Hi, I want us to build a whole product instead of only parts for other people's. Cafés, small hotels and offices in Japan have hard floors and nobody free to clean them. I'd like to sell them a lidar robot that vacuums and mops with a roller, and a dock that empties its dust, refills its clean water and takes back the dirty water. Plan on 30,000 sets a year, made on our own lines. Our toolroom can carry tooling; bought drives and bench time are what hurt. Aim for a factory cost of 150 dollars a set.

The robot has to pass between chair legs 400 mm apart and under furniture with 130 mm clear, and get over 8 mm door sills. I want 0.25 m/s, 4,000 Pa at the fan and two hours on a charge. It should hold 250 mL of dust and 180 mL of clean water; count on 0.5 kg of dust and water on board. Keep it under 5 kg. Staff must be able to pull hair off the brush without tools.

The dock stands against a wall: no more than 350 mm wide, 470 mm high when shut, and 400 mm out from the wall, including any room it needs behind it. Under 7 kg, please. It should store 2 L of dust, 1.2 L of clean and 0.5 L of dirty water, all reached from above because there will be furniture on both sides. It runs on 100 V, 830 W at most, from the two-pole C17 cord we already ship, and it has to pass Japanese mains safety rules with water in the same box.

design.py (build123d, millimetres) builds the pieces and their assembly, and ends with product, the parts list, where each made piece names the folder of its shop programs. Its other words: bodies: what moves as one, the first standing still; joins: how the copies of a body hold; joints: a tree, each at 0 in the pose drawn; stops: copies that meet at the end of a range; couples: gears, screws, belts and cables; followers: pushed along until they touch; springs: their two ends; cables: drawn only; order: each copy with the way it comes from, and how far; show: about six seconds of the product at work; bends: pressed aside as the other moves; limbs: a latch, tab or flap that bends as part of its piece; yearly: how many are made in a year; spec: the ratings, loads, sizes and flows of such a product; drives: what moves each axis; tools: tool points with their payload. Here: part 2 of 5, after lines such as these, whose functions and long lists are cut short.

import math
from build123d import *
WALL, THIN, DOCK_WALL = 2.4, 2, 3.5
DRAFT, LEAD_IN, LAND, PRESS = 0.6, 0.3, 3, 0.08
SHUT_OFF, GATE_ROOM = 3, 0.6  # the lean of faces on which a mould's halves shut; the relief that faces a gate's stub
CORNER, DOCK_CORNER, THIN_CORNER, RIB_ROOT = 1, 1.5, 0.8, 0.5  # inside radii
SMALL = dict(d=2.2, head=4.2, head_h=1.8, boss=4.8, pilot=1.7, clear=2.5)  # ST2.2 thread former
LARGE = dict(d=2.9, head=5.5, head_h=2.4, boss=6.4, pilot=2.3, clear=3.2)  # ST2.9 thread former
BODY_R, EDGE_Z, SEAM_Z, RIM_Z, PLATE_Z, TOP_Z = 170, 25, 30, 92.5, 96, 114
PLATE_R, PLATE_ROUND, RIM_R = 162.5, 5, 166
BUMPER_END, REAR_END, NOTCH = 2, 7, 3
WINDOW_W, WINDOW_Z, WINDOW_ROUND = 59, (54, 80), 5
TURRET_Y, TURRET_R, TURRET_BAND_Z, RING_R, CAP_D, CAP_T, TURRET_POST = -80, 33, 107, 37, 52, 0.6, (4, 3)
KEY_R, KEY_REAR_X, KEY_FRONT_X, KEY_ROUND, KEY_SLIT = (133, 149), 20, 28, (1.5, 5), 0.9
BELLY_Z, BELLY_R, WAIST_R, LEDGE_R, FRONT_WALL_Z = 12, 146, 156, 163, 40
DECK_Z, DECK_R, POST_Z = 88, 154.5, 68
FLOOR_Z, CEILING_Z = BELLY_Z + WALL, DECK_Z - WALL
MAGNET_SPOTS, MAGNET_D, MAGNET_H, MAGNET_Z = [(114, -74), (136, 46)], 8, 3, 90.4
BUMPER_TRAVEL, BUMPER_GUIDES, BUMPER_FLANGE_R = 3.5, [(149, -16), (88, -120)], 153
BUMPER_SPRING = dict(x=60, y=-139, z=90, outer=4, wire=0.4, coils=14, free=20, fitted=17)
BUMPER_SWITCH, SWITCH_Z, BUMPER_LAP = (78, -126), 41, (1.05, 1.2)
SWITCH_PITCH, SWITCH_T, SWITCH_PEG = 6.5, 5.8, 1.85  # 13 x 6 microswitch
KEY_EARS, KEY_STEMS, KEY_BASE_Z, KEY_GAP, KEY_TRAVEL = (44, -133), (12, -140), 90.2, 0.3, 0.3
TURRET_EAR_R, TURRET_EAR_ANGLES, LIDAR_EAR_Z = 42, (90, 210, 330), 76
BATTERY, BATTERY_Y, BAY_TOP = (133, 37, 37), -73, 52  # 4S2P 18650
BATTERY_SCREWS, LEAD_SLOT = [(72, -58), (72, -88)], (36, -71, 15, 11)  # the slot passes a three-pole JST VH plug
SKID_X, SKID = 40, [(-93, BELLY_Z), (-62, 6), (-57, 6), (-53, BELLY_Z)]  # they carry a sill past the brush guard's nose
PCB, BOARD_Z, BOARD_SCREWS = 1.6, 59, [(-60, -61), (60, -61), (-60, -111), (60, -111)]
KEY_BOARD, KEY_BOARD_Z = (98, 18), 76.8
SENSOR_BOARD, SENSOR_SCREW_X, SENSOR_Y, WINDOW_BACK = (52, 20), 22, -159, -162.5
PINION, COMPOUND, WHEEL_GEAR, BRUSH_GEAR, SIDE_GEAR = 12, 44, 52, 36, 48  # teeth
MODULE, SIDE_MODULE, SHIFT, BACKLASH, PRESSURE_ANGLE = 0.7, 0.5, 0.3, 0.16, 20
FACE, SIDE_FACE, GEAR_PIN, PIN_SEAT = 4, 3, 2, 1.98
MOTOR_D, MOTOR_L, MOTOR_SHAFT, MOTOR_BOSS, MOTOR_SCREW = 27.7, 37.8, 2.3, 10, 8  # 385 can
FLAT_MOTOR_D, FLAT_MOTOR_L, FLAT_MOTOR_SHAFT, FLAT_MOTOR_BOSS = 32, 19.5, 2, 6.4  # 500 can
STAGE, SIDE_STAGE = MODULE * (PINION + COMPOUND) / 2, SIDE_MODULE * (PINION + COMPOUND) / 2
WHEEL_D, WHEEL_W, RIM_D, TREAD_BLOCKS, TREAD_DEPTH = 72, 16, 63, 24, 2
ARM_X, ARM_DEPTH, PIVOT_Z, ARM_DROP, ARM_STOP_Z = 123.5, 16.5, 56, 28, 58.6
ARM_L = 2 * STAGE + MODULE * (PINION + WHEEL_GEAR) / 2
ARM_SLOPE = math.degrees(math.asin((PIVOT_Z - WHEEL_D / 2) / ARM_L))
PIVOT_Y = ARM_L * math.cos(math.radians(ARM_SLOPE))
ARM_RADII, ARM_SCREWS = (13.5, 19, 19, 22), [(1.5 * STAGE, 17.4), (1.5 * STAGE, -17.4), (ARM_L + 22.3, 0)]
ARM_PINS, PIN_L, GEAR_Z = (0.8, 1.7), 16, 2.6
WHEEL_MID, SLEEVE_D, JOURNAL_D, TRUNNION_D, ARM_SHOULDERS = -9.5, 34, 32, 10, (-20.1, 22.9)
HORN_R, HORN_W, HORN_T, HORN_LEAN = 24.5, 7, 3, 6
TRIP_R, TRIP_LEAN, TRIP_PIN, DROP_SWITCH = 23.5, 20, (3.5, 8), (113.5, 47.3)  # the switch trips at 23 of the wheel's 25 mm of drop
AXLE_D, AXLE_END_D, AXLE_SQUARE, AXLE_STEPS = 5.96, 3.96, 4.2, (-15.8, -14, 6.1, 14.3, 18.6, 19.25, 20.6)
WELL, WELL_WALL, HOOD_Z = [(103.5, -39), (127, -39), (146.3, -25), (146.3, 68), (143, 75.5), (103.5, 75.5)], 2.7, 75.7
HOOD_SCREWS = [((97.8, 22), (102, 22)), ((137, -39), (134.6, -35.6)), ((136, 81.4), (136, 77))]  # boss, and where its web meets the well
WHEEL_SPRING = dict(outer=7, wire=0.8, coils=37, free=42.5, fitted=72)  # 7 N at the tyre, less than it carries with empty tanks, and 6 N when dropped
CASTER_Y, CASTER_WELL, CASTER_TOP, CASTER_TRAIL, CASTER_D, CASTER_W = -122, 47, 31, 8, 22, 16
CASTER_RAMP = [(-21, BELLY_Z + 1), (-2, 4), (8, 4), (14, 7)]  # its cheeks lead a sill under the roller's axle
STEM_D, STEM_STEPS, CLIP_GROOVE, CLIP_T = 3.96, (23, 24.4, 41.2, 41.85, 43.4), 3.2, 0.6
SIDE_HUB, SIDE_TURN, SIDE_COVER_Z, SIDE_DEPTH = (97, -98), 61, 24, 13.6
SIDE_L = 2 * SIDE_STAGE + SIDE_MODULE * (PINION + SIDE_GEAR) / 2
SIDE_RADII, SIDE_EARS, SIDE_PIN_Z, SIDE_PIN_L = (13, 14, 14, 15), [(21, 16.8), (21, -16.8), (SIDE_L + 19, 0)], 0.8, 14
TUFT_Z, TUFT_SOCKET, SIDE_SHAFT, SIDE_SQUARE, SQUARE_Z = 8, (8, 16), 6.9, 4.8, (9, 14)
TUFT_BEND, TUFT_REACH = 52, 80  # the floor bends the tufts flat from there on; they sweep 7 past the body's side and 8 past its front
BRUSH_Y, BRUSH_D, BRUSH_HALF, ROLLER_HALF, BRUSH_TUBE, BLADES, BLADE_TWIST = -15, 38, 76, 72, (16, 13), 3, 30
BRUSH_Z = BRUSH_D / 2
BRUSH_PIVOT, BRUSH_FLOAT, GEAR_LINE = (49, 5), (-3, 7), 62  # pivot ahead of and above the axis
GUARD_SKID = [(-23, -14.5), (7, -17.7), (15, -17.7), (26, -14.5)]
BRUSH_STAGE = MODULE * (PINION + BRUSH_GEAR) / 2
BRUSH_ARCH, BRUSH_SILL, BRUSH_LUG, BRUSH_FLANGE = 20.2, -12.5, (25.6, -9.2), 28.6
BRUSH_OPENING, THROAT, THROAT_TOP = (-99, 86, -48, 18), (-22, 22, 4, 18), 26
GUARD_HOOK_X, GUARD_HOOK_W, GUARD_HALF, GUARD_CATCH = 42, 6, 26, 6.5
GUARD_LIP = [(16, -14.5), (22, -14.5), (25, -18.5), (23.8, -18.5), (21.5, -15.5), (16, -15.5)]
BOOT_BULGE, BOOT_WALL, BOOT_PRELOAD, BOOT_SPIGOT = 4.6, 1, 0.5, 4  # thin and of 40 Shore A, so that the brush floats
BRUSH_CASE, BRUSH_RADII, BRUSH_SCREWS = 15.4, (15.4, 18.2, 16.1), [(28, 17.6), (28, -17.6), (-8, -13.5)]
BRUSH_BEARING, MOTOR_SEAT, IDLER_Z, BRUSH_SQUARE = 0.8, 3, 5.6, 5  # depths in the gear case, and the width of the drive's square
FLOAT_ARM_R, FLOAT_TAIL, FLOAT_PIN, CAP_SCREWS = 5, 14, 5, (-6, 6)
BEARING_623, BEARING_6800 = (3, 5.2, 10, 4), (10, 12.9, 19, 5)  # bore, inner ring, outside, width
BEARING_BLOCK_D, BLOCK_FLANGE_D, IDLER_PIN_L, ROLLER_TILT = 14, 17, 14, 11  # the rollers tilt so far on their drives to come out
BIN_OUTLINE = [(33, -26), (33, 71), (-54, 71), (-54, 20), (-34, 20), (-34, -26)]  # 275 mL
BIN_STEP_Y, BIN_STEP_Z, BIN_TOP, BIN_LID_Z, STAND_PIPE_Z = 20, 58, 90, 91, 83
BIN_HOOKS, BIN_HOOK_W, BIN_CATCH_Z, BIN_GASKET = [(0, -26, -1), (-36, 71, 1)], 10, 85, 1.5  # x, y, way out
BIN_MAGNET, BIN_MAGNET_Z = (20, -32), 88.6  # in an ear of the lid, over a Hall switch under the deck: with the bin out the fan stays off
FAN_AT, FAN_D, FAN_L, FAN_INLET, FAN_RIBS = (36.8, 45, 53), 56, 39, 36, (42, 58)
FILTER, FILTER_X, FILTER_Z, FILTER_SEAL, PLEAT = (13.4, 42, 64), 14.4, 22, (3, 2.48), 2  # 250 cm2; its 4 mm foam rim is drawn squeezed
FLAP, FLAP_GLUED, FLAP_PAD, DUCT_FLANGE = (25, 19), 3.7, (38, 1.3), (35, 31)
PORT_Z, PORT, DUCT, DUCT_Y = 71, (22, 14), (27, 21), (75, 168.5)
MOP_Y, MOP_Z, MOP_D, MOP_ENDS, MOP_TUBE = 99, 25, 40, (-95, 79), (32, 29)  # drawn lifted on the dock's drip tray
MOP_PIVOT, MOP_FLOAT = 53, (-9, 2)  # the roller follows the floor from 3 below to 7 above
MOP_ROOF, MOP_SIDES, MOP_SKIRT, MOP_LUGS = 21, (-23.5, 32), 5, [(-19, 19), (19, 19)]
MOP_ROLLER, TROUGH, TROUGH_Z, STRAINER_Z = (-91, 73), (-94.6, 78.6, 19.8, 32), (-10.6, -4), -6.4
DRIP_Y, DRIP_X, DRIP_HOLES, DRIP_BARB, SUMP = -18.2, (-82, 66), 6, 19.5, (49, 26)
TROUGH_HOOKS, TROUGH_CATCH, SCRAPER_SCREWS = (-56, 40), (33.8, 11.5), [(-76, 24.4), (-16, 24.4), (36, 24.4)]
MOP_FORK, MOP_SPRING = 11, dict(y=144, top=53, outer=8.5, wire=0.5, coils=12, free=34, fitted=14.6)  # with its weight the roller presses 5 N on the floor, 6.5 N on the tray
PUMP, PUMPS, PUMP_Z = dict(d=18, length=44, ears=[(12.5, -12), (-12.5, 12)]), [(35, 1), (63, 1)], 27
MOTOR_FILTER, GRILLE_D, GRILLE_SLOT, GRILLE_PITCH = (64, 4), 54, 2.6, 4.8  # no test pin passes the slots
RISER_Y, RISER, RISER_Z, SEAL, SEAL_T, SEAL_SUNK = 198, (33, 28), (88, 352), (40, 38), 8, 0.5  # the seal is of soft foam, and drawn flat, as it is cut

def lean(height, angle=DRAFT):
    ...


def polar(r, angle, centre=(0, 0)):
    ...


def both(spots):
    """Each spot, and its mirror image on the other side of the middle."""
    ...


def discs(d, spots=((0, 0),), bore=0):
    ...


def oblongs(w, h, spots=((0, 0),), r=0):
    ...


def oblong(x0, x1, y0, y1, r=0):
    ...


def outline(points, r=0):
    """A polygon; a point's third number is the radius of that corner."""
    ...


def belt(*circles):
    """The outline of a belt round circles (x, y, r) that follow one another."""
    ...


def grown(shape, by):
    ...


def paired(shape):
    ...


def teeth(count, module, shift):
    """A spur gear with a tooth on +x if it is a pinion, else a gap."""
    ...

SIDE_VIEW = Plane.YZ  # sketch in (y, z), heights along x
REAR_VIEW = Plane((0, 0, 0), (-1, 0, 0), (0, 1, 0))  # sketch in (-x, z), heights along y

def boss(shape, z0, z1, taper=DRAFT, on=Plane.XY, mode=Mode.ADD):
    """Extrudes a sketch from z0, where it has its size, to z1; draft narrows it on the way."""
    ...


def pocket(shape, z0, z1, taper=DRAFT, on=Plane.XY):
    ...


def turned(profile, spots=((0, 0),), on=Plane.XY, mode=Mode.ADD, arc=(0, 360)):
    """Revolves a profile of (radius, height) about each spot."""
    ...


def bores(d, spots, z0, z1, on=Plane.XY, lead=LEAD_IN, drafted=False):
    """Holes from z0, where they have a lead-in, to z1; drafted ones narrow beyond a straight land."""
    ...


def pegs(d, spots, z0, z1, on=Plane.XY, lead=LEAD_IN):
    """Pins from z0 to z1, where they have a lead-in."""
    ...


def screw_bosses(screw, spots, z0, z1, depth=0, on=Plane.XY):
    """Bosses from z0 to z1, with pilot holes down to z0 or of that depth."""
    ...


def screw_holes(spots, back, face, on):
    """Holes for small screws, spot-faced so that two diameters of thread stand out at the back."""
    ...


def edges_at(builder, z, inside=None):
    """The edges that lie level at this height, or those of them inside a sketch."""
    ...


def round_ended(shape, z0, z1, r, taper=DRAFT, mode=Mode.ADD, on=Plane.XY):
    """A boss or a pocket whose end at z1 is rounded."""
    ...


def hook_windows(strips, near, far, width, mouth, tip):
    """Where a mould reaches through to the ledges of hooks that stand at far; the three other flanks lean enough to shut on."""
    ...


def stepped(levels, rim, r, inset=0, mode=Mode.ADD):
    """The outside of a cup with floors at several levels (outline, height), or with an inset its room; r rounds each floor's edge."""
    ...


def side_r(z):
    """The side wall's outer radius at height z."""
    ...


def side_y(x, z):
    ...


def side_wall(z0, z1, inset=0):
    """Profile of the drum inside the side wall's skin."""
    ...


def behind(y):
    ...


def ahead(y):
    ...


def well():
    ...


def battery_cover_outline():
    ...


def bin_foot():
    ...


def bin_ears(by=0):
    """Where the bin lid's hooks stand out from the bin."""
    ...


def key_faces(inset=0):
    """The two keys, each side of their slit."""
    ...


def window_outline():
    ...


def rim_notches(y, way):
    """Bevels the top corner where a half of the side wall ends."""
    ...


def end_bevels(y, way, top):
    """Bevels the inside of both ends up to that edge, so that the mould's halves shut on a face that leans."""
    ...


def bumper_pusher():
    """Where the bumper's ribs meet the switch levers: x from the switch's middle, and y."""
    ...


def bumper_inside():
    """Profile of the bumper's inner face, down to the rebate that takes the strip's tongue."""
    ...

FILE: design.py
def make_bumper():
    flange, guides, spring = DECK_Z + 0.1, both(BUMPER_GUIDES), BUMPER_SPRING
    (pusher_x, pusher_y), (corner, *inside) = bumper_pusher(), bumper_inside()
    with BuildPart() as bumper:
        turned([(BODY_R - 0.4, SEAM_Z), (side_r(SEAM_Z + 0.4), SEAM_Z + 0.4), (side_r(RIM_Z), RIM_Z, 1.6), (RIM_R + 0.3, RIM_Z, 1), (RIM_R + 0.2, flange + THIN),
                (BUMPER_FLANGE_R + 0.05, flange + THIN), (BUMPER_FLANGE_R, flange), (*corner, CORNER), *inside], arc=(170, 370))
        pocket(behind(BUMPER_END), SEAM_Z, RIM_Z, -DRAFT)
        end_bevels(BUMPER_END, -1, flange)
        rim_notches(BUMPER_END - 0.5, -1)
        # slotted ears for the guide bushes
        boss(oblongs(13, 17, [(x + math.copysign(0.5, x), y - BUMPER_TRAVEL / 2) for x, y in guides], 4), flange, flange + THIN)
        for (x, y), play in zip(guides, (0.5, 0.1) * 2):  # the rear slots are wider, so that it can swing at a glancing knock
            pocket(belt((x, y - play, 2.5 + play), (x, y - BUMPER_TRAVEL + play, 2.5 + play)), flange, flange + THIN, -1)
        # spring seats, and the ribs that work the switches
        boss(paired(oblong(spring["x"] - 4, spring["x"] + 4, spring["y"] - 7, spring["y"])), flange, spring["z"] + 0.4)
        boss(paired(oblong(spring["x"] - 1, spring["x"] + 1, spring["y"] - 1, spring["y"] + 3)), spring["z"] - 1, spring["z"] + 0.4)
        ribs = oblongs(1.6, 20, [(side * (BUMPER_SWITCH[0] + pusher_x), pusher_y - 10) for side in (1, -1)]) & discs(2 * (BODY_R - WALL + 0.5))
        boss(ribs, SWITCH_Z + 1, flange + 1, -0.5)
        pocket(window_outline(), -BODY_R + 8, -BODY_R - 1, -DRAFT, REAR_VIEW)
    return bumper.part


def make_bumper_strip():
    inner, r, (width, height) = WAIST_R + BUMPER_TRAVEL + 0.5, BODY_R - WALL, BUMPER_LAP
    with BuildPart() as strip:
        turned([(inner + 0.05, EDGE_Z), (BODY_R - 0.1, EDGE_Z, 2), (BODY_R, SEAM_Z), (r + width + 0.05, SEAM_Z), (r + width, SEAM_Z + height), (r + 0.02, SEAM_Z + height), (r, SEAM_Z),
                (r - 0.05, EDGE_Z + THIN), (inner, EDGE_Z + THIN)], arc=(170, 370))
        pocket(behind(BUMPER_END), SEAM_Z, EDGE_Z, -DRAFT)
        pocket(behind(BUMPER_END), SEAM_Z, SEAM_Z + height, -DRAFT)
    return strip.part


def make_bumper_window():
    middle = sum(WINDOW_Z) / 2
    with BuildPart() as window:
        boss(grown(window_outline(), 2.5), WINDOW_BACK, -BODY_R, DRAFT, REAR_VIEW)
        turned(side_wall(SEAM_Z, RIM_Z, WALL), mode=Mode.INTERSECT)
        with BuildPart():
            boss(window_outline(), WINDOW_BACK, -BODY_R - 1, DRAFT, REAR_VIEW)
            turned(side_wall(SEAM_Z, RIM_Z, 0.6), mode=Mode.INTERSECT)
        with BuildPart(mode=Mode.SUBTRACT):
            boss(grown(window_outline(), -1.4), WINDOW_BACK, -BODY_R, DRAFT, REAR_VIEW)
            turned(side_wall(SEAM_Z, RIM_Z, 0.6 + THIN), mode=Mode.INTERSECT)
        screw_bosses(SMALL, both([(SENSOR_SCREW_X, middle)]), -side_y(SENSOR_SCREW_X, middle) + 1.8, SENSOR_Y, 6, REAR_VIEW)
    return window.part


def make_guide_bush():
    with BuildPart() as bush:
        turned([(SMALL["clear"] / 2, 0), (2.2, 0), (2.5, LEAD_IN), (2.5, THIN + 0.3), (4, THIN + 0.3), (4, THIN + 1.4), (SMALL["clear"] / 2, THIN + 1.4)])
    return bush.part


def turret_r(z):
    # The posts lean more than the band above them, so that the mould can shut between them
    return TURRET_R + lean(TOP_Z - TURRET_BAND_Z) + lean(TURRET_BAND_Z - z, SHUT_OFF)


def make_turret_cover():
    ring_top, ears, (post, wall) = PLATE_Z + 0.6, [polar(TURRET_EAR_R, angle) for angle in TURRET_EAR_ANGLES], TURRET_POST
    with BuildPart() as cover:
        # a cup, opened all round but for four posts
        turned([(0, TOP_Z), (TURRET_R, TOP_Z, 3.5), (turret_r(TURRET_BAND_Z), TURRET_BAND_Z), (turret_r(DECK_Z), DECK_Z),
                (TURRET_R - wall + lean(TOP_Z - DECK_Z), DECK_Z), (TURRET_R - wall, TOP_Z - WALL, 0.8), (0, TOP_Z - WALL)])
        posts = Rot(Z=45) * (oblongs(3 * TURRET_R, post) + oblongs(post, 3 * TURRET_R))
        pocket(discs(2 * RING_R + 2) - posts, DECK_Z, TURRET_BAND_Z)
        # base ring with its ears
        turned([(turret_r(ring_top), ring_top), (RING_R - 0.1, ring_top, 1), (RING_R, DECK_Z), (turret_r(DECK_Z), DECK_Z)])
        for angle in TURRET_EAR_ANGLES:
            boss(belt((*polar(RING_R, angle), 3.2), (*polar(TURRET_EAR_R, angle), 3.2)), DECK_Z, DECK_Z + THIN)
        bores(SMALL["clear"], ears, DECK_Z + THIN, DECK_Z, lead=0)
        pocket(discs(CAP_D + 0.3), TOP_Z, TOP_Z - CAP_T)
    return cover.part


def make_turret_cap():
    with BuildPart() as cap:
        extrude(discs(CAP_D), CAP_T)
    return cap.part


def make_key_panel():
    (x, y), arm = KEY_EARS, 1
    with BuildPart() as panel:
        # two keys on spring arms, from a bar between the ears
        boss(paired(belt((0, y + 7, 1.6), (x - 9, y + 7, 1.6), (x, y, 3.2))), KEY_BASE_Z, KEY_BASE_Z + 1.4)
        boss(paired(belt((x, y, 2), (KEY_REAR_X + 3, KEY_STEMS[1], 2))), KEY_BASE_Z, KEY_BASE_Z + arm)
        boss(key_faces(), KEY_BASE_Z, PLATE_Z)
        pocket(key_faces(1.3), KEY_BASE_Z, PLATE_Z - 1.5)
        boss(discs(2.8, both([KEY_STEMS])), KEY_BOARD_Z + PCB + 5 + KEY_GAP, PLATE_Z - 1, -DRAFT)
        bores(SMALL["clear"], both([KEY_EARS]), KEY_BASE_Z + 1.4, KEY_BASE_Z, lead=0)
    return panel.part


def make_battery_cover():
    with BuildPart() as cover:
        boss(oblongs(2, BATTERY[1] + 4, both([(SKID_X, BATTERY_Y)])), BELLY_Z, 0)
        boss(outline(SKID), -BODY_R, BODY_R, 0, SIDE_VIEW, Mode.INTERSECT)
        boss(grown(battery_cover_outline(), -0.2), BELLY_Z + THIN, BELLY_Z)
        bores(SMALL["clear"], both(BATTERY_SCREWS), BELLY_Z + THIN, BELLY_Z)
    return cover.part


def make_battery_pad():
    with BuildPart() as pad:
        extrude(oblongs(80, 18, r=3), 1.5)
    return pad.part


def make_pivot_cap():
    with BuildPart() as cap:
        boss(belt(*[(0, along, 2.4) for along in CAP_SCREWS]), 0, THIN)
        bores(SMALL["clear"], [(0, along) for along in CAP_SCREWS], 0, THIN, lead=0)
    return cap.part


# Gears, each with its wheel's underside or its foot on z = 0

CENTRE = [(0, 0)]


def make_pinion(module, face, shaft):
    with BuildPart() as pinion:
        boss(teeth(PINION, module, SHIFT), 0, face + 1, 0)
        bores(shaft - PRESS, CENTRE, 0, face + 1)  # for the motor's knurled shaft
    return pinion.part


def make_compound_gear(module, face):
    with BuildPart() as gear:
        boss(teeth(COMPOUND, module, -SHIFT), 0, face, 0)
        boss(teeth(PINION, module, SHIFT), face, 2 * face + 1, 0)
        pocket(discs(module * (COMPOUND - 7.5), bore=5), 0, face / 2, 2)
        bores(GEAR_PIN + 0.2, CENTRE, 0, 2 * face + 1)
    return gear.part


def thrust_boss(d, spot, z0, z1):
    """A lid's boss for a compound gear's pin. Only a narrow land faces the gear, so that the stub of its gate runs free."""
    boss(discs(d, [spot]), z0, z1)
    pocket(discs(d + 2.4, [spot], GEAR_PIN + 1.4), z1, z1 + GATE_ROOM, 3)


def gear_levels(face):
    """Heights of the two compound gears and the output gear over a case's floor."""
    return [GEAR_Z + k * (face + 0.5) for k in range(3)]


def motor_holes(z0, z1, centre=(0, 0), boss_d=MOTOR_BOSS, on=Plane.XY):
    bores(boss_d + 0.1, [centre], z0, z1, on)
    bores(2.8, motor_screws(centre), z0, z1, on, lead=0)


def motor_screws(centre=(0, 0)):
    return [(centre[0], centre[1] + way * MOTOR_SCREW) for way in (1, -1)]


# Wheel arms: the motor's axis is z, pointing outboard, and the axle lies on +x

ARM_SPOTS = [(0, 0), (STAGE, 0), (2 * STAGE, 0), (ARM_L, 0)]
HORN_ANGLE = 90 + ARM_SLOPE + HORN_LEAN
HORN_EYE = polar(HORN_R, 90 - HORN_LEAN, (PIVOT_Y, PIVOT_Z))
TRIP_Y = polar(TRIP_R, 90 - TRIP_LEAN, (PIVOT_Y, PIVOT_Z))[0]
SPRING_X, STAPLE_Y = ARM_X + HORN_T / 2, HORN_EYE[0] - HORN_W / 2 - 0.4 - WHEEL_SPRING["fitted"]


def arm_outline():
    return belt(*[(*spot, r) for spot, r in zip(ARM_SPOTS, ARM_RADII)])

def make_arm_case(side):
    horn, levels, bore, shoulder = polar(HORN_R, -side * HORN_ANGLE), gear_levels(FACE), MOTOR_D / 2 + 0.25, ARM_SHOULDERS[0]
    trip = polar(TRIP_R, -side * (HORN_ANGLE + TRIP_LEAN - HORN_LEAN))
    with BuildPart() as case:
        boss(arm_outline(), 0, ARM_DEPTH)
        boss(discs(SLEEVE_D), 0, THIN)
        root = polar(SLEEVE_D / 2 - 1, -side * HORN_ANGLE)
        boss(belt((*root, HORN_W / 2), (*horn, HORN_W / 2)) + belt((*root, HORN_W / 2 - 0.2), (*trip, 2.8)), 0, HORN_T, 0)
        boss(discs(TRIP_PIN[0], [trip]), 0, -TRIP_PIN[1])  # it works the drop switch
        round_ended(grown(arm_outline(), lean(ARM_DEPTH - THIN) - THIN), ARM_DEPTH, THIN, CORNER, mode=Mode.SUBTRACT)
        # the sleeve round the motor is the arm's inner pivot
        turned([(bore, 0), (SLEEVE_D / 2, 0), (SLEEVE_D / 2 - 0.22, shoulder), (JOURNAL_D / 2, shoulder), (JOURNAL_D / 2 - 0.06, shoulder - 5.4), (bore + 0.28, shoulder - 5.4)])
        screw_bosses(SMALL, ARM_SCREWS, 0, ARM_DEPTH, ARM_DEPTH - THIN)
        for spot, level, foot in zip(ARM_SPOTS[1:], levels, ARM_PINS):
            boss(discs(5.2, [spot]), THIN, level - 0.1)
            bores(PIN_SEAT, [spot], level - 0.1, foot)
        boss(discs(13.6, ARM_SPOTS[3:]), THIN, 6)
        bores(10 - PRESS, ARM_SPOTS[3:], 6, 0)  # 6 x 10 x 6 bush
        bores(2.4, [horn], 0, HORN_T, lead=0)
        motor_holes(0, THIN)
    return case.part


def make_arm_lid():
    top, levels, shoulder = ARM_DEPTH + THIN, gear_levels(FACE), ARM_SHOULDERS[1]
    with BuildPart() as lid:
        boss(grown(arm_outline(), -0.2) + discs(SMALL["boss"], ARM_SCREWS), ARM_DEPTH, top)
        boss((grown(arm_outline(), -THIN) - grown(arm_outline(), -THIN - 1.2)) & oblong(-20, STAGE + 4, -30, 30), ARM_DEPTH, ARM_DEPTH - 1.5)
        turned([(0, top), (6.5, top), (6.45, shoulder), (TRUNNION_D / 2, shoulder), (TRUNNION_D / 2, shoulder + 2.6), (TRUNNION_D / 2 - LEAD_IN, shoulder + 2.9), (0, shoulder + 2.9)])
        pocket(discs(6.4), ARM_DEPTH, shoulder + 1)
        for spot, level, foot in zip(ARM_SPOTS[1:], levels, ARM_PINS):
            thrust_boss(5.2, spot, ARM_DEPTH, level + 2 * FACE + 1.2)
            bores(GEAR_PIN + 0.1, [spot], level + 2 * FACE + 1.2, foot + PIN_L + 0.1)
        boss(discs(11.6, ARM_SPOTS[3:]), ARM_DEPTH, top - 4)
        bores(8 - PRESS, ARM_SPOTS[3:], top, top - 4)  # 4 x 8 x 4 bush
        bores(SMALL["clear"], ARM_SCREWS, top, ARM_DEPTH, lead=0)
    return lid.part


def make_wheel_gear():
    foot, (hub_foot, hub_top) = gear_levels(FACE)[2], AXLE_STEPS[2:4]
    with BuildPart() as gear:
        boss(teeth(WHEEL_GEAR, MODULE, -SHIFT), foot, foot + FACE + 0.5, 0)
        pocket(discs(MODULE * (WHEEL_GEAR - 7.5)), foot + FACE + 0.5, hub_top - 0.3, 2)
        boss(discs(11.4), foot, hub_foot + 0.1)
        boss(discs(11.4), foot, hub_top)
        pocket(oblongs(AXLE_SQUARE + 0.1, AXLE_SQUARE + 0.1), hub_foot, hub_top, 0)
    return gear.part


def clip_end(r, groove0, groove1, end):
    """Profile of a shaft's end with the groove for an E-clip, DIN 6799 3.2."""
    return [(r, groove0), (CLIP_GROOVE / 2, groove0), (CLIP_GROOVE / 2, groove1), (r, groove1), (r, end - LEAD_IN), (r - LEAD_IN, end), (0, end)]


def make_axle():
    head, shank, square, end, *groove = AXLE_STEPS
    with BuildPart() as axle:
        turned([(0, head), (5, head, 0.5), (5, shank), (AXLE_D / 2, shank), (AXLE_D / 2, end), (AXLE_END_D / 2, end), *clip_end(AXLE_END_D / 2, *groove)])
        pocket(discs(2 * AXLE_D) - oblongs(AXLE_SQUARE, AXLE_SQUARE), square, end, 0)
    return axle.part


def make_wheel_hub():
    half, r, outer, inner, bore = WHEEL_W / 2, RIM_D / 2, -0.2 - WHEEL_MID, AXLE_STEPS[1] - WHEEL_MID, AXLE_D / 2 - 0.03
    with BuildPart() as hub:
        turned([(r, 0), (r - 0.1, half), (r - 1.9, half), (r - 2, 1.2, CORNER), (5.6, 1.2, CORNER), (5.5, outer), (bore + 0.08, outer), (bore, LAND - 0.1), (bore, 0.1 - LAND), (bore + LEAD_IN, inner),
                (5.5, inner), (5.6, -1.2, CORNER), (r - 2, -1.2, CORNER), (r - 1.9, -half), (r - 0.1, -half)])
        spokes = [Rot(Z=60 * k) * oblong(5, r - 1.5, -0.8, 0.8) for k in range(6)]
        boss(Sketch() + spokes, 0, half - 1)
        boss(Sketch() + spokes, 0, inner + 0.5)
        fillet((edges_at(hub, 1.2) + edges_at(hub, -1.2)).filter_by(GeomType.LINE), RIB_ROOT)
    return hub.part


def make_tyre():
    half, r, pitch = WHEEL_W / 2, RIM_D / 2, 360 / TREAD_BLOCKS
    with BuildPart() as tyre:
        for way in (1, -1):  # two staggered rows of blocks
            grooves = [Rot(Z=pitch * (k + way / 4)) * oblong(WHEEL_D / 2 - TREAD_DEPTH, WHEEL_D, -1.6, 1.6) for k in range(TREAD_BLOCKS)]
            boss(discs(WHEEL_D) - grooves, 0, way * half)
        turned([(0, -half), (r - 0.1, -half), (r, 0), (r - 0.1, half), (0, half)], mode=Mode.SUBTRACT)
    return tyre.part


def hood_outline():
    return grown(well(), WELL_WALL - 0.4)


def staple_window():
    return oblong(SPRING_X - 2, SPRING_X + 2, STAPLE_Y - 3.1, STAPLE_Y + 0.1)


def hood_bearings(side=1):
    """The notches in which the arm's sleeve and trunnion turn."""
    notches = [(JOURNAL_D + 0.3, WELL[0][0] - 4, WELL[0][0] + 1), (TRUNNION_D + 0.2, WELL[2][0] - 1, WELL[2][0] + 4)]
    return [solid for d, x0, x1 in notches for solid in boss(discs(d, [(PIVOT_Y, PIVOT_Z)]), side * x0, side * x1, 0, SIDE_VIEW, Mode.PRIVATE)]


def make_wheel_hood(side):
    rise = HOOD_Z - PIVOT_Z
    stop = PIVOT_Y - lean(rise, ARM_DROP - HORN_LEAN) - HORN_W / 2 / math.cos(math.radians(ARM_DROP - HORN_LEAN))
    with BuildPart() as hood:
        boss(hood_outline(), PIVOT_Z, HOOD_Z)
        for spot, web in HOOD_SCREWS:
            boss(belt((*spot, 3.2), (*web, 3.2)), PIVOT_Z, PIVOT_Z + WALL)
        round_ended(grown(well(), 0.45), PIVOT_Z, HOOD_Z - THIN, CORNER, mode=Mode.SUBTRACT)
        boss(oblong(ARM_X + 0.5, WELL[2][0] + 1, -1, 1), HOOD_Z - THIN, ARM_STOP_Z)
        add(hood_bearings(), mode=Mode.SUBTRACT)
        slot = oblong(ARM_X - 0.7, ARM_X + HORN_T + 0.7, stop, TRIP_Y + 3.5) + oblong(ARM_X - TRIP_PIN[1] - 0.7, ARM_X, TRIP_Y - 3, TRIP_Y + 3.5)
        pocket(slot, HOOD_Z, HOOD_Z - THIN, -DRAFT)  # its front edge is the drop stop
        # buttressed staple for the spring's hook, pegs for the drop switch
        boss(oblong(SPRING_X - 4.4, SPRING_X + 4.4, STAPLE_Y - 3, STAPLE_Y), HOOD_Z, HORN_EYE[1] + 1.2)
        boss(oblongs(2, 8, [(SPRING_X + way * 4.8, STAPLE_Y - 5) for way in (1, -1)]), HOOD_Z, HORN_EYE[1])
        pocket(staple_window(), HORN_EYE[1] - 1.2, HOOD_Z - THIN, -SHUT_OFF)
        pegs(SWITCH_PEG, [(DROP_SWITCH[0] + way * SWITCH_PITCH / 2, DROP_SWITCH[1]) for way in (1, -1)], HOOD_Z, HOOD_Z + SWITCH_T)
        bores(LARGE["clear"], [spot for spot, _ in HOOD_SCREWS], PIVOT_Z + WALL, PIVOT_Z, lead=0)
        if side < 0:
            mirror(about=Plane.YZ, mode=Mode.REPLACE)
    return hood.part


# Caster: about its stem, at its height over the floor

CASTER_AXLE = (CASTER_TRAIL, CASTER_D / 2)


def make_caster_fork():
    under, r, cheek = STEM_STEPS[1], CASTER_WELL / 2 - 0.7, CASTER_W / 2 + 0.3
    with BuildPart() as fork:
        turned([(STEM_D / 2 - 0.03, under + LEAD_IN), (STEM_D / 2 + 0.27, under), (r - 1.9, under, 1), (r - 1.7, BELLY_Z + 1), (r, BELLY_Z + 1), (r - 0.2, under + WALL, 3),
                (4.5, under + WALL), (4.45, CASTER_TOP), (STEM_D / 2 - 0.03, CASTER_TOP)])
        with BuildPart():
            boss(paired(oblong(cheek, cheek + 2.6, -r, CASTER_RAMP[-1][0] - 0.2)) & discs(2 * r - 1), under + 1, 0)
            boss(outline([*CASTER_RAMP, (CASTER_RAMP[-1][0], CASTER_TOP), (CASTER_RAMP[0][0], CASTER_TOP)]), -r, r, 0, SIDE_VIEW, Mode.INTERSECT)
        bores(3 - PRESS, [CASTER_AXLE], cheek + 3, -cheek - 3, SIDE_VIEW, lead=0)
    return fork.part


def make_caster_roller():
    r, half = CASTER_D / 2, CASTER_W / 2
    side = [(r - 0.3, half - 2.5), (r - 1.6, half - 0.4), (r - 3, half - 0.4), (r - 3.2, 1.2), (3.8, 1.2), (3.6, half), (1.68, half)]
    with BuildPart() as roller:
        turned([(r, 0), *side, (1.58, 0), *[(radius, -z) for radius, z in side[::-1]]])
    return roller.part


def make_caster_stem():
    head, shank, *groove = STEM_STEPS
    with BuildPart() as stem:
        turned([(0, head), (3.5, head, 0.4), (3.5, shank), (STEM_D / 2, shank), *clip_end(STEM_D / 2, *groove)])
    return stem.part


# Side brush gearboxes: the motor's axis is z, pointing down, and the brush lies on +x

SIDE_SPOTS = [(0, 0), (SIDE_STAGE, 0), (2 * SIDE_STAGE, 0), (SIDE_L, 0)]
SIDE_TOP = SIDE_COVER_Z + THIN + SIDE_DEPTH


def side_outline():
    return belt(*[(*spot, r) for spot, r in zip(SIDE_SPOTS, SIDE_RADII)])


def side_flange():
    return side_outline() + [belt((*ear, 2.8), (min(ear[0], SIDE_L), 0, 2.8)) for ear in SIDE_EARS]


def make_side_case():
    levels = gear_levels(SIDE_FACE)
    with BuildSketch() as room:
        add(grown(side_outline(), -1.6))
        fillet(room.vertices().sort_by_distance((*SIDE_SPOTS[2], 0))[:2], 20)
    with BuildPart() as case:
        boss(side_outline(), SIDE_DEPTH, 0)
        boss(side_flange(), SIDE_DEPTH, SIDE_DEPTH - THIN)
        round_ended(room.sketch, SIDE_DEPTH, THIN, THIN_CORNER, mode=Mode.SUBTRACT)
        for spot, level in zip(SIDE_SPOTS[1:3], levels):
            boss(discs(4.4, [spot]), THIN, level - 0.1)
            bores(PIN_SEAT, [spot], level - 0.1, SIDE_PIN_Z)
        boss(discs(9, SIDE_SPOTS[3:]), THIN, levels[1] - 0.5)
        bores(6, SIDE_SPOTS[3:], levels[1] - 0.5, THIN)
        bores(SMALL["clear"], SIDE_EARS, SIDE_DEPTH - THIN, SIDE_DEPTH, lead=0)
        motor_holes(0, THIN, boss_d=FLAT_MOTOR_BOSS)
    return case.part


def make_side_cover():
    levels, under = gear_levels(SIDE_FACE), SIDE_DEPTH + THIN
    with BuildPart() as cover:
        boss(side_flange(), SIDE_DEPTH, under)
        boss((grown(side_outline(), -1.7) - grown(side_outline(), -2.9)) & oblong(-20, SIDE_STAGE, -20, 20), SIDE_DEPTH, SIDE_DEPTH - 1.5)
        for spot, level in zip(SIDE_SPOTS[1:3], levels):
            thrust_boss(4.4, spot, SIDE_DEPTH, level + 2 * SIDE_FACE + 1.2)
            bores(GEAR_PIN + 0.1, [spot], level + 2 * SIDE_FACE + 1.2, SIDE_PIN_Z + SIDE_PIN_L + 0.1)
        boss(discs(11, SIDE_SPOTS[3:]), SIDE_DEPTH, SIDE_DEPTH - 0.4)
        boss(discs(11, SIDE_SPOTS[3:]), under, under + 6)
        pocket(discs(SIDE_SHAFT + 0.2, SIDE_SPOTS[3:]), SIDE_DEPTH - 0.4, under + 6)
        bores(SMALL["clear"], SIDE_EARS, SIDE_DEPTH, under, lead=0)
    return cover.part


def make_side_gear():
    foot, top, (end, shoulder) = gear_levels(SIDE_FACE)[2], SIDE_DEPTH - 0.5, [SIDE_TOP - z for z in SQUARE_Z]
    with BuildPart() as gear:
        boss(teeth(SIDE_GEAR, SIDE_MODULE, -SHIFT), foot, top, 0)
        pocket(discs(SIDE_MODULE * (SIDE_GEAR - 8), bore=7), foot, foot + 1.5, 2)
        pegs(5.8, CENTRE, foot, THIN + 0.2)
        boss(discs(SIDE_SHAFT), top, shoulder)
        boss(oblongs(SIDE_SQUARE, SIDE_SQUARE, r=0.6), shoulder, end)
        pocket(discs(3), THIN, shoulder - 2)
        bores(SMALL["pilot"], CENTRE, end, shoulder - 0.6)
    return gear.part


def tuft_planes():
    """Across each of the hub's two sockets, with heights measured outward."""
    return [Plane((0, 0, TUFT_Z), (0, 0, 1), way) for way in ((1, 0, 0), (0, 1, 0))]


def make_side_hub():
    floor, top = SQUARE_Z
    with BuildPart() as hub:
        turned([(0, TUFT_Z - 2.7), (5.4, TUFT_Z - 2.7, 1), (5.5, TUFT_Z), (5.4, top - 0.2), (0, top - 0.2)])
        for plane in tuft_planes():
            pegs(5, CENTRE, 4, TUFT_SOCKET[1], plane)
            bores(3.05, CENTRE, TUFT_SOCKET[1], TUFT_SOCKET[0], plane)
        socket = oblongs(SIDE_SQUARE + 0.15, SIDE_SQUARE + 0.15)
        pocket(socket, floor, top, -DRAFT)
        pocket(socket & Rot(Z=45) * (oblongs(1.6, 8) + oblongs(8, 1.6)), floor, floor - GATE_ROOM)  # clears the gear's gate in any corner
        pocket(discs(SMALL["head"] + 0.6), TUFT_Z - 2.7, floor - 1.6)
        bores(SMALL["clear"], CENTRE, floor - 1.6, floor, lead=0)
    return hub.part


def make_tuft():
    with BuildPart() as tuft:
        pegs(3, CENTRE, TUFT_SOCKET[1] + 1, TUFT_SOCKET[0], tuft_planes()[0])
        for x, z, width, height in ((TUFT_SOCKET[1] + 1, TUFT_Z, 1.3, 1.2), (TUFT_BEND, 0.8, 3, 0.8), (TUFT_REACH, 0.5, 4, 0.5)):
            with BuildSketch(Plane((x, 0, z), (0, 1, 0), (1, 0, 0))):
                Ellipse(width, height)
        loft(ruled=True)
    return tuft.part


# Main brush unit: about the brush's axis, which is x

GEAR_VIEW = Plane((-BRUSH_HALF, 0, 0), (0, *polar(1, GEAR_LINE)), (-1, 0, 0))  # sketch along the gear train, heights outward
BRUSH_SPOTS = [(0, 0), (BRUSH_STAGE, 0), (BRUSH_STAGE + STAGE, 0)]
BRUSH_LUGS, BRUSH_TRUNNION = both([BRUSH_LUG]), (-BRUSH_PIVOT[0], BRUSH_PIVOT[1])
BOOT_TOP, TRUNNION_L = BIN_STEP_Z - BRUSH_Z + BOOT_PRELOAD, 5.2
BOOT_FOLD = (THROAT_TOP + BOOT_TOP) / 2


def arch(r):
    return belt((0, 0, r), (0, -40, r + 0.5)) & oblong(-40, 40, BRUSH_SILL, 40)


def float_arm(pivot):
    """The trailing arm of a floating unit, with a tail that limits its lift."""
    return belt((pivot[0] - FLOAT_TAIL, pivot[1], FLOAT_ARM_R), (-15, pivot[1], FLOAT_ARM_R))


def trunnion(spot, back, face):
    """A pivot pin on a plate's face, cored from its back."""
    length = math.copysign(TRUNNION_L, face - back)
    boss(discs(FLOAT_PIN - 0.1, [spot]), face, face + length, DRAFT, SIDE_VIEW)
    pocket(discs(2, [spot]), back, back + length, DRAFT, SIDE_VIEW)


def brush_end():
    return arch(BRUSH_ARCH + THIN) + oblong(-BRUSH_FLANGE, BRUSH_FLANGE, BRUSH_SILL, BRUSH_SILL + 6.6, 2) + float_arm(BRUSH_TRUNNION)


def brush_case_outline():
    return belt(*[(*spot, r) for spot, r in zip(BRUSH_SPOTS, BRUSH_RADII)])


def throat(by=0):
    return grown(oblong(*THROAT, 3), by) if by else oblong(*THROAT, 3)


def guard_hooks(y0, y1, width):
    return Sketch() + [oblong(x - width / 2, x + width / 2, way * y0, way * y1) for x in (GUARD_HOOK_X, -GUARD_HOOK_X) for way in (1, -1)]


def guard_windows():
    ledges = guard_hooks(GUARD_HALF - 1.3, GUARD_HALF + 0.15, GUARD_HOOK_W + 0.3)
    return boss(ledges, BRUSH_SILL + GUARD_CATCH + 0.05, BRUSH_SILL - THIN, -SHUT_OFF, mode=Mode.PRIVATE)


def make_brush_hood():
    with BuildPart() as hood:
        boss(arch(BRUSH_ARCH + THIN), -BRUSH_HALF, BRUSH_HALF, 0, SIDE_VIEW)
        boss(throat(THIN), THROAT_TOP, 0, -DRAFT)
        boss(oblongs(2 * BRUSH_HALF, 2 * GUARD_HALF), BRUSH_SILL, BRUSH_SILL + THIN, 0)
        # ledges for the guard's hooks, with ramps that let go at a firm pull
        ledge = BRUSH_SILL + GUARD_CATCH + 0.3
        boss(guard_hooks(GUARD_HALF - THIN, GUARD_HALF, GUARD_HOOK_W + 2), BRUSH_SILL + THIN, ledge)
        ramp = outline([(GUARD_HALF + 1, ledge - 1.8), (GUARD_HALF + 1, ledge + 1), (GUARD_HALF - 1.8, ledge + 1)])
        pocket(paired(ramp), -GUARD_HOOK_X - GUARD_HOOK_W, GUARD_HOOK_X + GUARD_HOOK_W, 0, SIDE_VIEW)
        lug = outline([(BRUSH_ARCH + 1, BRUSH_SILL), (BRUSH_FLANGE, BRUSH_SILL), (BRUSH_FLANGE - 0.1, BRUSH_SILL + 6, 2.5), (BRUSH_ARCH + 1, BRUSH_SILL + 6)])
        for way in (1, -1):
            boss(paired(lug), way * BRUSH_HALF, way * (BRUSH_HALF - 7), 0, SIDE_VIEW)
            bores(SMALL["pilot"], BRUSH_LUGS, way * BRUSH_HALF, way * (BRUSH_HALF - 5.6), SIDE_VIEW)
        pocket(arch(BRUSH_ARCH), -BRUSH_HALF, BRUSH_HALF, 0, SIDE_VIEW)
        pocket(throat(), THROAT_TOP, 0, -DRAFT)
    return hood.part


def make_brush_case():
    (_, ring, outside, _), motor = BEARING_6800, BRUSH_SPOTS[2]
    with BuildPart() as case:
        boss(brush_end(), -BRUSH_HALF, -BRUSH_HALF - WALL, 0, SIDE_VIEW)
        boss(brush_case_outline(), 0, BRUSH_CASE, DRAFT, GEAR_VIEW)
        round_ended(grown(brush_case_outline(), lean(BRUSH_CASE - WALL) - 1.8), BRUSH_CASE, WALL, THIN_CORNER, mode=Mode.SUBTRACT, on=GEAR_VIEW)
        screw_bosses(SMALL, BRUSH_SCREWS, 0, BRUSH_CASE, BRUSH_CASE - WALL, GEAR_VIEW)
        # seats of the motor, the idler's pin and the bearing
        boss(discs(2 * BRUSH_RADII[2] - 1, [motor]), WALL, MOTOR_SEAT + THIN, DRAFT, GEAR_VIEW)
        pocket(discs(MOTOR_D + 0.5, [motor]), 0, MOTOR_SEAT, DRAFT, GEAR_VIEW)
        motor_holes(MOTOR_SEAT, MOTOR_SEAT + THIN, motor, on=GEAR_VIEW)
        boss(discs(5, BRUSH_SPOTS[1:2]), WALL, IDLER_Z - 0.1, DRAFT, GEAR_VIEW)
        pocket(discs(GEAR_PIN + 0.3, BRUSH_SPOTS[1:2]), IDLER_Z - 0.1, BRUSH_BEARING + LAND, 3, GEAR_VIEW)
        bores(PIN_SEAT, BRUSH_SPOTS[1:2], BRUSH_BEARING + LAND, BRUSH_BEARING, GEAR_VIEW)
        boss(discs(outside + 3.6), WALL, BRUSH_BEARING + LAND, DRAFT, GEAR_VIEW)
        bores(outside - PRESS, CENTRE, BRUSH_BEARING + LAND, BRUSH_BEARING, GEAR_VIEW)
        pocket(discs(ring + 3), BRUSH_BEARING, 0, 3, GEAR_VIEW)
        trunnion(BRUSH_TRUNNION, -BRUSH_HALF, -BRUSH_HALF - WALL)
        screw_holes(BRUSH_LUGS, -BRUSH_HALF, -BRUSH_HALF - WALL, SIDE_VIEW)
    return case.part


def make_brush_cover():
    idler, top = BRUSH_SPOTS[1:2], IDLER_Z + 2 * FACE + 1.2
    with BuildPart() as cover:
        boss(grown(brush_case_outline(), -0.2) + discs(SMALL["boss"], BRUSH_SCREWS), BRUSH_CASE, BRUSH_CASE + THIN)
        thrust_boss(5, *idler, BRUSH_CASE, top)
        bores(GEAR_PIN + 0.1, idler, top, BRUSH_BEARING + PIN_L + 0.1)
        boss(discs(5, idler), BRUSH_CASE + THIN, BRUSH_CASE + THIN + 0.6)
        boss(discs(3, [(-3, 0)]), BRUSH_CASE, IDLER_Z + FACE + 0.8)  # keeps the brush gear in its bearing
        bores(SMALL["clear"], BRUSH_SCREWS, BRUSH_CASE, BRUSH_CASE + THIN, lead=0)
    return cover.part


def make_brush_gear():
    bore, ring, _, width = BEARING_6800
    foot = IDLER_Z + 0.5
    with BuildPart() as gear:
        boss(teeth(BRUSH_GEAR, MODULE, -SHIFT), foot, foot + FACE, 0)
        boss(discs(ring - 0.3), foot, BRUSH_BEARING + width, 0)
        pegs(bore + PRESS, CENTRE, foot, 0.2)
        pocket(discs(MODULE * (BRUSH_GEAR - 7.5), bore=bore), foot + FACE, foot + FACE / 2, 2)
        pocket(oblongs(BRUSH_SQUARE + 0.15, BRUSH_SQUARE + 0.15), foot + FACE - 1.6, 0, -DRAFT)
    return gear.part


def make_brush_end():
    slot = belt((0, 0, BEARING_BLOCK_D / 2 + 0.1), (0, 2 * BRUSH_SILL, BEARING_BLOCK_D / 2 + 0.8))  # with the guard off, the roller drops out of it
    with BuildPart() as end:
        boss(brush_end() - slot, BRUSH_HALF, BRUSH_HALF + WALL, 0, SIDE_VIEW)
        trunnion(BRUSH_TRUNNION, BRUSH_HALF, BRUSH_HALF + WALL)
        screw_holes(BRUSH_LUGS, BRUSH_HALF, BRUSH_HALF + WALL, SIDE_VIEW)
    return end.part


def make_bearing_block():
    _, ring, outside, width = BEARING_623
    with BuildPart() as block:
        turned([(0, -0.4), (BLOCK_FLANGE_D / 2, -0.4), (BLOCK_FLANGE_D / 2, 1), (BEARING_BLOCK_D / 2, 1), (BEARING_BLOCK_D / 2 - 0.06, width + 2.4, 0.8), (0, width + 2.4)])
        pocket(discs(outside + 1), -0.4, width - LAND, 3)
        bores(outside - PRESS, CENTRE, width - LAND, width)
        pocket(discs(ring + 2), width, width + 0.8, 3)
    return block.part


def make_tube(sizes, length):
    with BuildPart() as tube:
        extrude(discs(sizes[0], bore=sizes[1]), length)
    return tube.part


STRIP_ANGLES = [BLADE_TWIST / 2 + 360 * (k + 0.5) / BLADES for k in range(BLADES)]


def make_brush_blades():
    r = BRUSH_TUBE[0] / 2 + 1.5
    with BuildPart() as blades:
        # chevron blades lead the dirt to the throat; T-slots between them take the bristle strips
        for k in range(BLADES):
            section = Rot(Z=360 * k / BLADES) * oblong(r - 0.5, BRUSH_D / 2 - 0.05, -0.8, 0.8)
            add(Solid.extrude_linear_with_rotation(section.face(), (0, 0, 0), (0, 0, ROLLER_HALF - 0.5), BLADE_TWIST))
        mirror(about=Plane.XY)
        channels = [Rot(Z=angle) * (oblong(r - 1, r + 3, -2.7, 2.7) - oblong(r + 0.2, r + 1.8, -1.6, 1.6) - oblong(r + 1, r + 4, -0.9, 0.9)) for angle in STRIP_ANGLES]
        extrude(discs(2 * r, bore=BRUSH_TUBE[0]) + channels, ROLLER_HALF, both=True)
    return blades.part


def make_bristle_strip():
    r = BRUSH_TUBE[0] / 2 + 1.7
    with BuildPart() as strip:
        extrude(oblong(r, r + 1.5, -1.5, 1.5) + oblong(r, BRUSH_D / 2 - 0.05, -0.8, 0.8), ROLLER_HALF - 0.2, both=True)
    return strip.part


def roller_plug(tube, flange):
    """A flange on z = 0 to 2 with a hollow spigot, glued into a tube below it."""
    r = tube[1] / 2 - 0.04
    turned([(0, THIN), (flange / 2 - 0.1, THIN), (flange / 2, 0), (r, 0), (r - 0.07, -6.5), (r - 0.5, -7), (r - 1.6, -7), (r - 1.8, 0, CORNER), (0, 0)])


def make_idler_plug(tube, flange):
    with BuildPart() as plug:
        roller_plug(tube, flange)
        boss(discs(BEARING_623[1] - 0.4), THIN, THIN + 1)
        boss(discs(6), 0, -8.5)
        fillet(edges_at(plug, 0, discs(7)), RIB_ROOT)
        bores(BEARING_623[0] + 0.06, CENTRE, THIN + 1, THIN + 1 + BEARING_623[3] - IDLER_PIN_L)
    return plug.part


def make_brush_plug():
    shoulder = BRUSH_HALF - ROLLER_HALF
    with BuildPart() as plug:
        roller_plug(BRUSH_TUBE, 23)
        boss(discs(9), THIN, shoulder)
        boss(oblongs(BRUSH_SQUARE, BRUSH_SQUARE), shoulder, shoulder + 2, 0)
        boss(oblongs(BRUSH_SQUARE, BRUSH_SQUARE), shoulder + 2, shoulder + 7, ROLLER_TILT)
        pocket(discs(2.2), 0, shoulder + 3)
    return plug.part


def make_brush_guard():
    under, catch = BRUSH_SILL - THIN, BRUSH_SILL + GUARD_CATCH + 0.05
    hook = outline([(GUARD_HALF - 0.5, BRUSH_SILL - 1), (GUARD_HALF + 1.7, BRUSH_SILL - 1), (GUARD_HALF + 1.15, catch + 2.4), (GUARD_HALF + 0.4, catch + 2.4), (GUARD_HALF - 0.5, catch + 0.4)])
    with BuildPart() as guard:
        frame = outline([(-GUARD_HALF - 3, BRUSH_SILL), (-GUARD_HALF - 2.9, BRUSH_SILL - 0.8), (-GUARD_HALF + 3, under), (GUARD_HALF + 2.9, under), (GUARD_HALF + 3, BRUSH_SILL)])
        boss(frame, -BRUSH_HALF + 0.2, BRUSH_HALF - 0.2, 0, SIDE_VIEW)
        pocket(oblongs(2 * ROLLER_HALF + 1, 31, r=2), under, BRUSH_SILL, 0)
        with BuildPart():
            boss(oblongs(2, 2 * GUARD_HALF + 2, both([(BRUSH_HALF - 1.9, 0)])), under, -BRUSH_Z, 2)
            boss(outline(GUARD_SKID), -BRUSH_HALF, BRUSH_HALF, 0, SIDE_VIEW, Mode.INTERSECT)
        for x in (GUARD_HOOK_X, -GUARD_HOOK_X):
            boss(paired(hook), x - GUARD_HOOK_W / 2, x + GUARD_HOOK_W / 2, 0, SIDE_VIEW)
        add(guard_windows(), mode=Mode.SUBTRACT)
        boss(oblong(BRUSH_HALF - 1.7, BRUSH_HALF - 0.2, -6, 6), BRUSH_SILL, -BLOCK_FLANGE_D / 2 - 0.1)  # holds the bearing block up
    return guard.part


def make_guard_lip():
    with BuildPart() as lip:
        boss(outline(GUARD_LIP), -ROLLER_HALF, ROLLER_HALF, 0, SIDE_VIEW)
    return lip.part


def make_boot():
    rise, fold = BOOT_TOP - BOOT_FOLD, THIN + BOOT_BULGE
    with BuildPart() as boot:  # a bellows of one fold, on a cuff round the throat
        boss(throat(THIN + BOOT_WALL), THROAT_TOP, THROAT_TOP - 3.5, 0)
        pocket(throat(THIN), THROAT_TOP, THROAT_TOP - 3.5, 0)
        for end in (THROAT_TOP, BOOT_TOP):
            boss(throat(fold + BOOT_WALL), BOOT_FOLD, end, math.degrees(math.atan2(BOOT_BULGE, rise)))
            pocket(throat(fold), BOOT_FOLD, end, math.degrees(math.atan2(BOOT_BULGE, rise)))
    return boot.part


# Air way: bin, fan seals and emptying duct

BIN_SIDE, BIN_REAR, BIN_FLOOR = BIN_OUTLINE[0][0], BIN_OUTLINE[1][1], FLOOR_Z + THIN
FLAP_ROOT = PORT_Z + FLAP[1] / 2 - FLAP_GLUED
FLAP_VIEW = Plane((0, BIN_REAR - lean(BIN_TOP - PORT_Z), PORT_Z), (-1, 0, 0), (0, *polar(1, -DRAFT)))  # on the bin's drafted rear wall


def bin_hooks(y0, y1, width):
    """Strips from y0 to y1 outside the bin's wall, one at each of the lid's hooks."""
    return Sketch() + [oblong(x - width / 2, x + width / 2, y + way * y0, y + way * y1) for x, y, way in BIN_HOOKS]


def bin_lid_windows():
    return hook_windows(bin_hooks, 0.1, 1.25, BIN_HOOK_W + 0.3, BIN_LID_Z + THIN, BIN_CATCH_Z)


def make_bin():
    pipe, levels = Pos(0, BRUSH_Y) * throat(), [(outline(BIN_OUTLINE, 4), BIN_STEP_Z), (bin_foot(), FLOOR_Z)]
    (width, proud), ramp = FLAP_PAD, -DUCT_FLANGE[1] / 2 - 1
    with BuildPart() as dust_bin:
        stepped(levels, BIN_TOP, CORNER + THIN)  # shallow over the brush, deep behind it; its round edges lead it past the gaskets
        with BuildPart():  # the duct's gasket rides up a ramp on to a pad, in which the flap lies sunk
            boss(oblong(-width / 2, width / 2, BIN_REAR - 1.5, BIN_REAR + proud), BIN_TOP, PORT_Z + ramp - 9)
            pocket(outline([(BIN_REAR - 1, PORT_Z + ramp - 9), (BIN_REAR + 3, PORT_Z + ramp - 9), (BIN_REAR + 3, PORT_Z + ramp + 9)]), -width, width, 0, SIDE_VIEW)
        pocket(grown(flap_outline(), 0.4), 0, 2 * proud, -3, FLAP_VIEW)
        stepped(levels, BIN_TOP, CORNER, THIN, Mode.SUBTRACT)
        boss(bin_hooks(-1, 1.1, BIN_HOOK_W + 2), BIN_TOP, BIN_CATCH_Z)
        boss(grown(pipe, THIN), STAND_PIPE_Z, BIN_STEP_Z + 1, -DRAFT)
        fillet(edges_at(dust_bin, BIN_STEP_Z + THIN, grown(pipe, THIN + 1)), CORNER)
        boss(grown(pipe, THIN + 0.1), BIN_STEP_Z, BIN_STEP_Z - BOOT_SPIGOT, 5)  # the boot slides on it as the brush sinks
        pocket(pipe, STAND_PIPE_Z, BIN_STEP_Z - BOOT_SPIGOT, -DRAFT)
        # guides for the filter, and ledges that stand it off the floor
        guides = lambda x, out: [(x, FAN_AT[1] + way * (FILTER[1] / 2 + out)) for way in (-1, 1)]
        boss(oblongs(2, 4.8, guides(FILTER_X - 1.1, 0.7)[:1]) + oblongs(1.6, 3, guides(FILTER_X + FILTER[0] / 2, 1.55)), BIN_FLOOR, BIN_STEP_Z - 2)
        boss(oblongs(FILTER[0], 1.6, guides(FILTER_X + FILTER[0] / 2 - 1.5, -6)), BIN_FLOOR, FILTER_Z)
        boss(oblongs(2, 2.4, guides(FILTER_X - 1, -6)), BIN_FLOOR, FILTER_Z + 2.6)
        bores(FAN_INLET, [FAN_AT[1:]], BIN_SIDE, BIN_SIDE - 3, SIDE_VIEW, lead=0)
        pocket(oblongs(*PORT, [(0, FLAP_ROOT - PORT[1] / 2)], 3), BIN_REAR, BIN_REAR - 3, DRAFT, REAR_VIEW)
    return dust_bin.part

def make_bin_lid():
    shape, under, top, wells = outline(BIN_OUTLINE, 4), BIN_LID_Z, BIN_LID_Z + THIN, [(-26, 38), (-2, 38)]
    wedge, ear = FILTER_Z + FILTER[2] - 8, MAGNET_D / 2 + THIN
    chute = oblong(-PORT[0] / 2 - 3, PORT[0] / 2 + 3, BIN_REAR - 17, BIN_REAR + 9, CORNER + 3) - oblong(-PORT[0] / 2, PORT[0] / 2, BIN_REAR - 14, BIN_REAR + 9, CORNER)
    with BuildPart() as lid:
        boss(shape + bin_ears() + belt((*BIN_MAGNET, ear), (BIN_MAGNET[0], BIN_OUTLINE[0][1], ear)), under, top)
        boss(discs(MAGNET_D + 3, [BIN_MAGNET]), under, BIN_MAGNET_Z)
        bores(MAGNET_D + 0.1, [BIN_MAGNET], BIN_MAGNET_Z, BIN_MAGNET_Z + MAGNET_H)
        boss(grown(shape, -THIN - 0.2) - grown(shape, -THIN - 1.6), under, BIN_TOP - 3)
        boss(chute & ahead(BIN_REAR - THIN - 0.2), under, BIN_FLOOR + 9)  # the dock draws from the bin's floor through it
        # ribs hold the filter down, and wedge its top against the wall
        boss(oblongs(2, 24, [(FILTER_X + FILTER[0] / 2, FAN_AT[1])]), under, FILTER_Z + FILTER[2] + 0.2)
        boss(oblongs(2.4, 12, [(FILTER_X - 1.16, FAN_AT[1] - 4)]), under, wedge)
        pocket(outline([(1.2 - FILTER_X, wedge), (-FILTER_X - 0.3, wedge), (-FILTER_X - 0.3, wedge + 3)]), FAN_AT[1] - 11, FAN_AT[1] + 3, 0, REAR_VIEW)
        round_ended(oblongs(19, 25, wells, 6), under, under - 9, CORNER + THIN)  # finger wells
        round_ended(oblongs(15, 21, wells, 4), top, under - 7, CORNER, mode=Mode.SUBTRACT)
        fillet(edges_at(lid, under, grown(shape, -THIN - 1)), THIN_CORNER)
        for x, y, way in BIN_HOOKS:
            hook = [(0.5, under), (2.4, under), (2.3, BIN_CATCH_Z - 2.4), (1.4, BIN_CATCH_Z - 2.4), (0.5, BIN_CATCH_Z - 0.5)]
            boss(outline([(y + way * out, z) for out, z in hook]), x - BIN_HOOK_W / 2, x + BIN_HOOK_W / 2, 0, SIDE_VIEW)
        add(bin_lid_windows(), mode=Mode.SUBTRACT)
    return lid.part


def make_sheet(shape, thickness):
    with BuildPart() as piece:
        extrude(shape(), thickness)
    return piece.part


def flap_outline():
    return oblongs(*FLAP, r=3)


def make_flap():
    with BuildPart() as flap:
        boss(flap_outline(), 0, 1, 0, FLAP_VIEW)
    return flap.part


def bin_gasket_outline():
    return outline(BIN_OUTLINE, 4) - grown(outline(BIN_OUTLINE, 4), -THIN - 0.15)


def fan_gasket_outline():
    return discs(FAN_D, bore=FAN_INLET)


def duct_gasket_outline():
    return oblongs(*DUCT_FLANGE, r=7) - oblongs(FLAP[0] + 1, FLAP[1] + 1, r=3)


def port_seal_outline():
    return oblongs(*SEAL, r=10) - oblongs(DUCT[0] - 1, DUCT[1] + 1, r=4)


def exhaust_filter_outline():
    return discs(63)


def motor_filter_outline():
    return discs(MOTOR_FILTER[0])


def make_duct():
    front, rear = DUCT_Y
    with BuildPart() as duct:
        boss(oblongs(*DUCT_FLANGE, [(0, PORT_Z)], 7), front, front + THIN, DRAFT, REAR_VIEW)
        boss(oblongs(DUCT[0] + 2 * THIN, DUCT[1] + 2 * THIN, [(0, PORT_Z)], 4), front, rear, DRAFT, REAR_VIEW)
        pocket(oblongs(*DUCT, [(0, PORT_Z)], THIN), front, rear, DRAFT, REAR_VIEW)
    return duct.part


# Mop unit: about the roller's axis, which is x

MOP_TOP, MOP_TRUNNION = MOP_ROOF + THIN, (-MOP_PIVOT, 0)
PUMP_SCREWS = [(x + u, y + v) for x, y in PUMPS for u, v in PUMP["ears"]]


def drip_outline(half):
    return oblong(DRIP_X[0] - half, DRIP_X[1] + half, DRIP_Y - half, DRIP_Y + half, 1.2)


def trough_hooks(y0, y1, width):
    return Sketch() + [oblong(x - width / 2, x + width / 2, y0, y1) for x in TROUGH_HOOKS]


def trough_windows():
    edge, catch = TROUGH_CATCH
    return hook_windows(trough_hooks, edge - 1.3, edge + 0.25, GUARD_HOOK_W + 0.3, MOP_SKIRT - THIN, catch)


def trough_mouth(front):
    """Where the trough's front wall is cut down to the lip."""
    return oblong(TROUGH[0] + 4, TROUGH[1] - 4, front, TROUGH[2] + 3)


def mop_fork():
    """The fork under the spring."""
    post = MOP_SPRING["y"] - MOP_Y
    return oblong(-6.5, 6.5, MOP_SIDES[1] - 1, post + 4.5) - belt((0, post - 1.2, 3.6), (0, post + 6, 3.6))
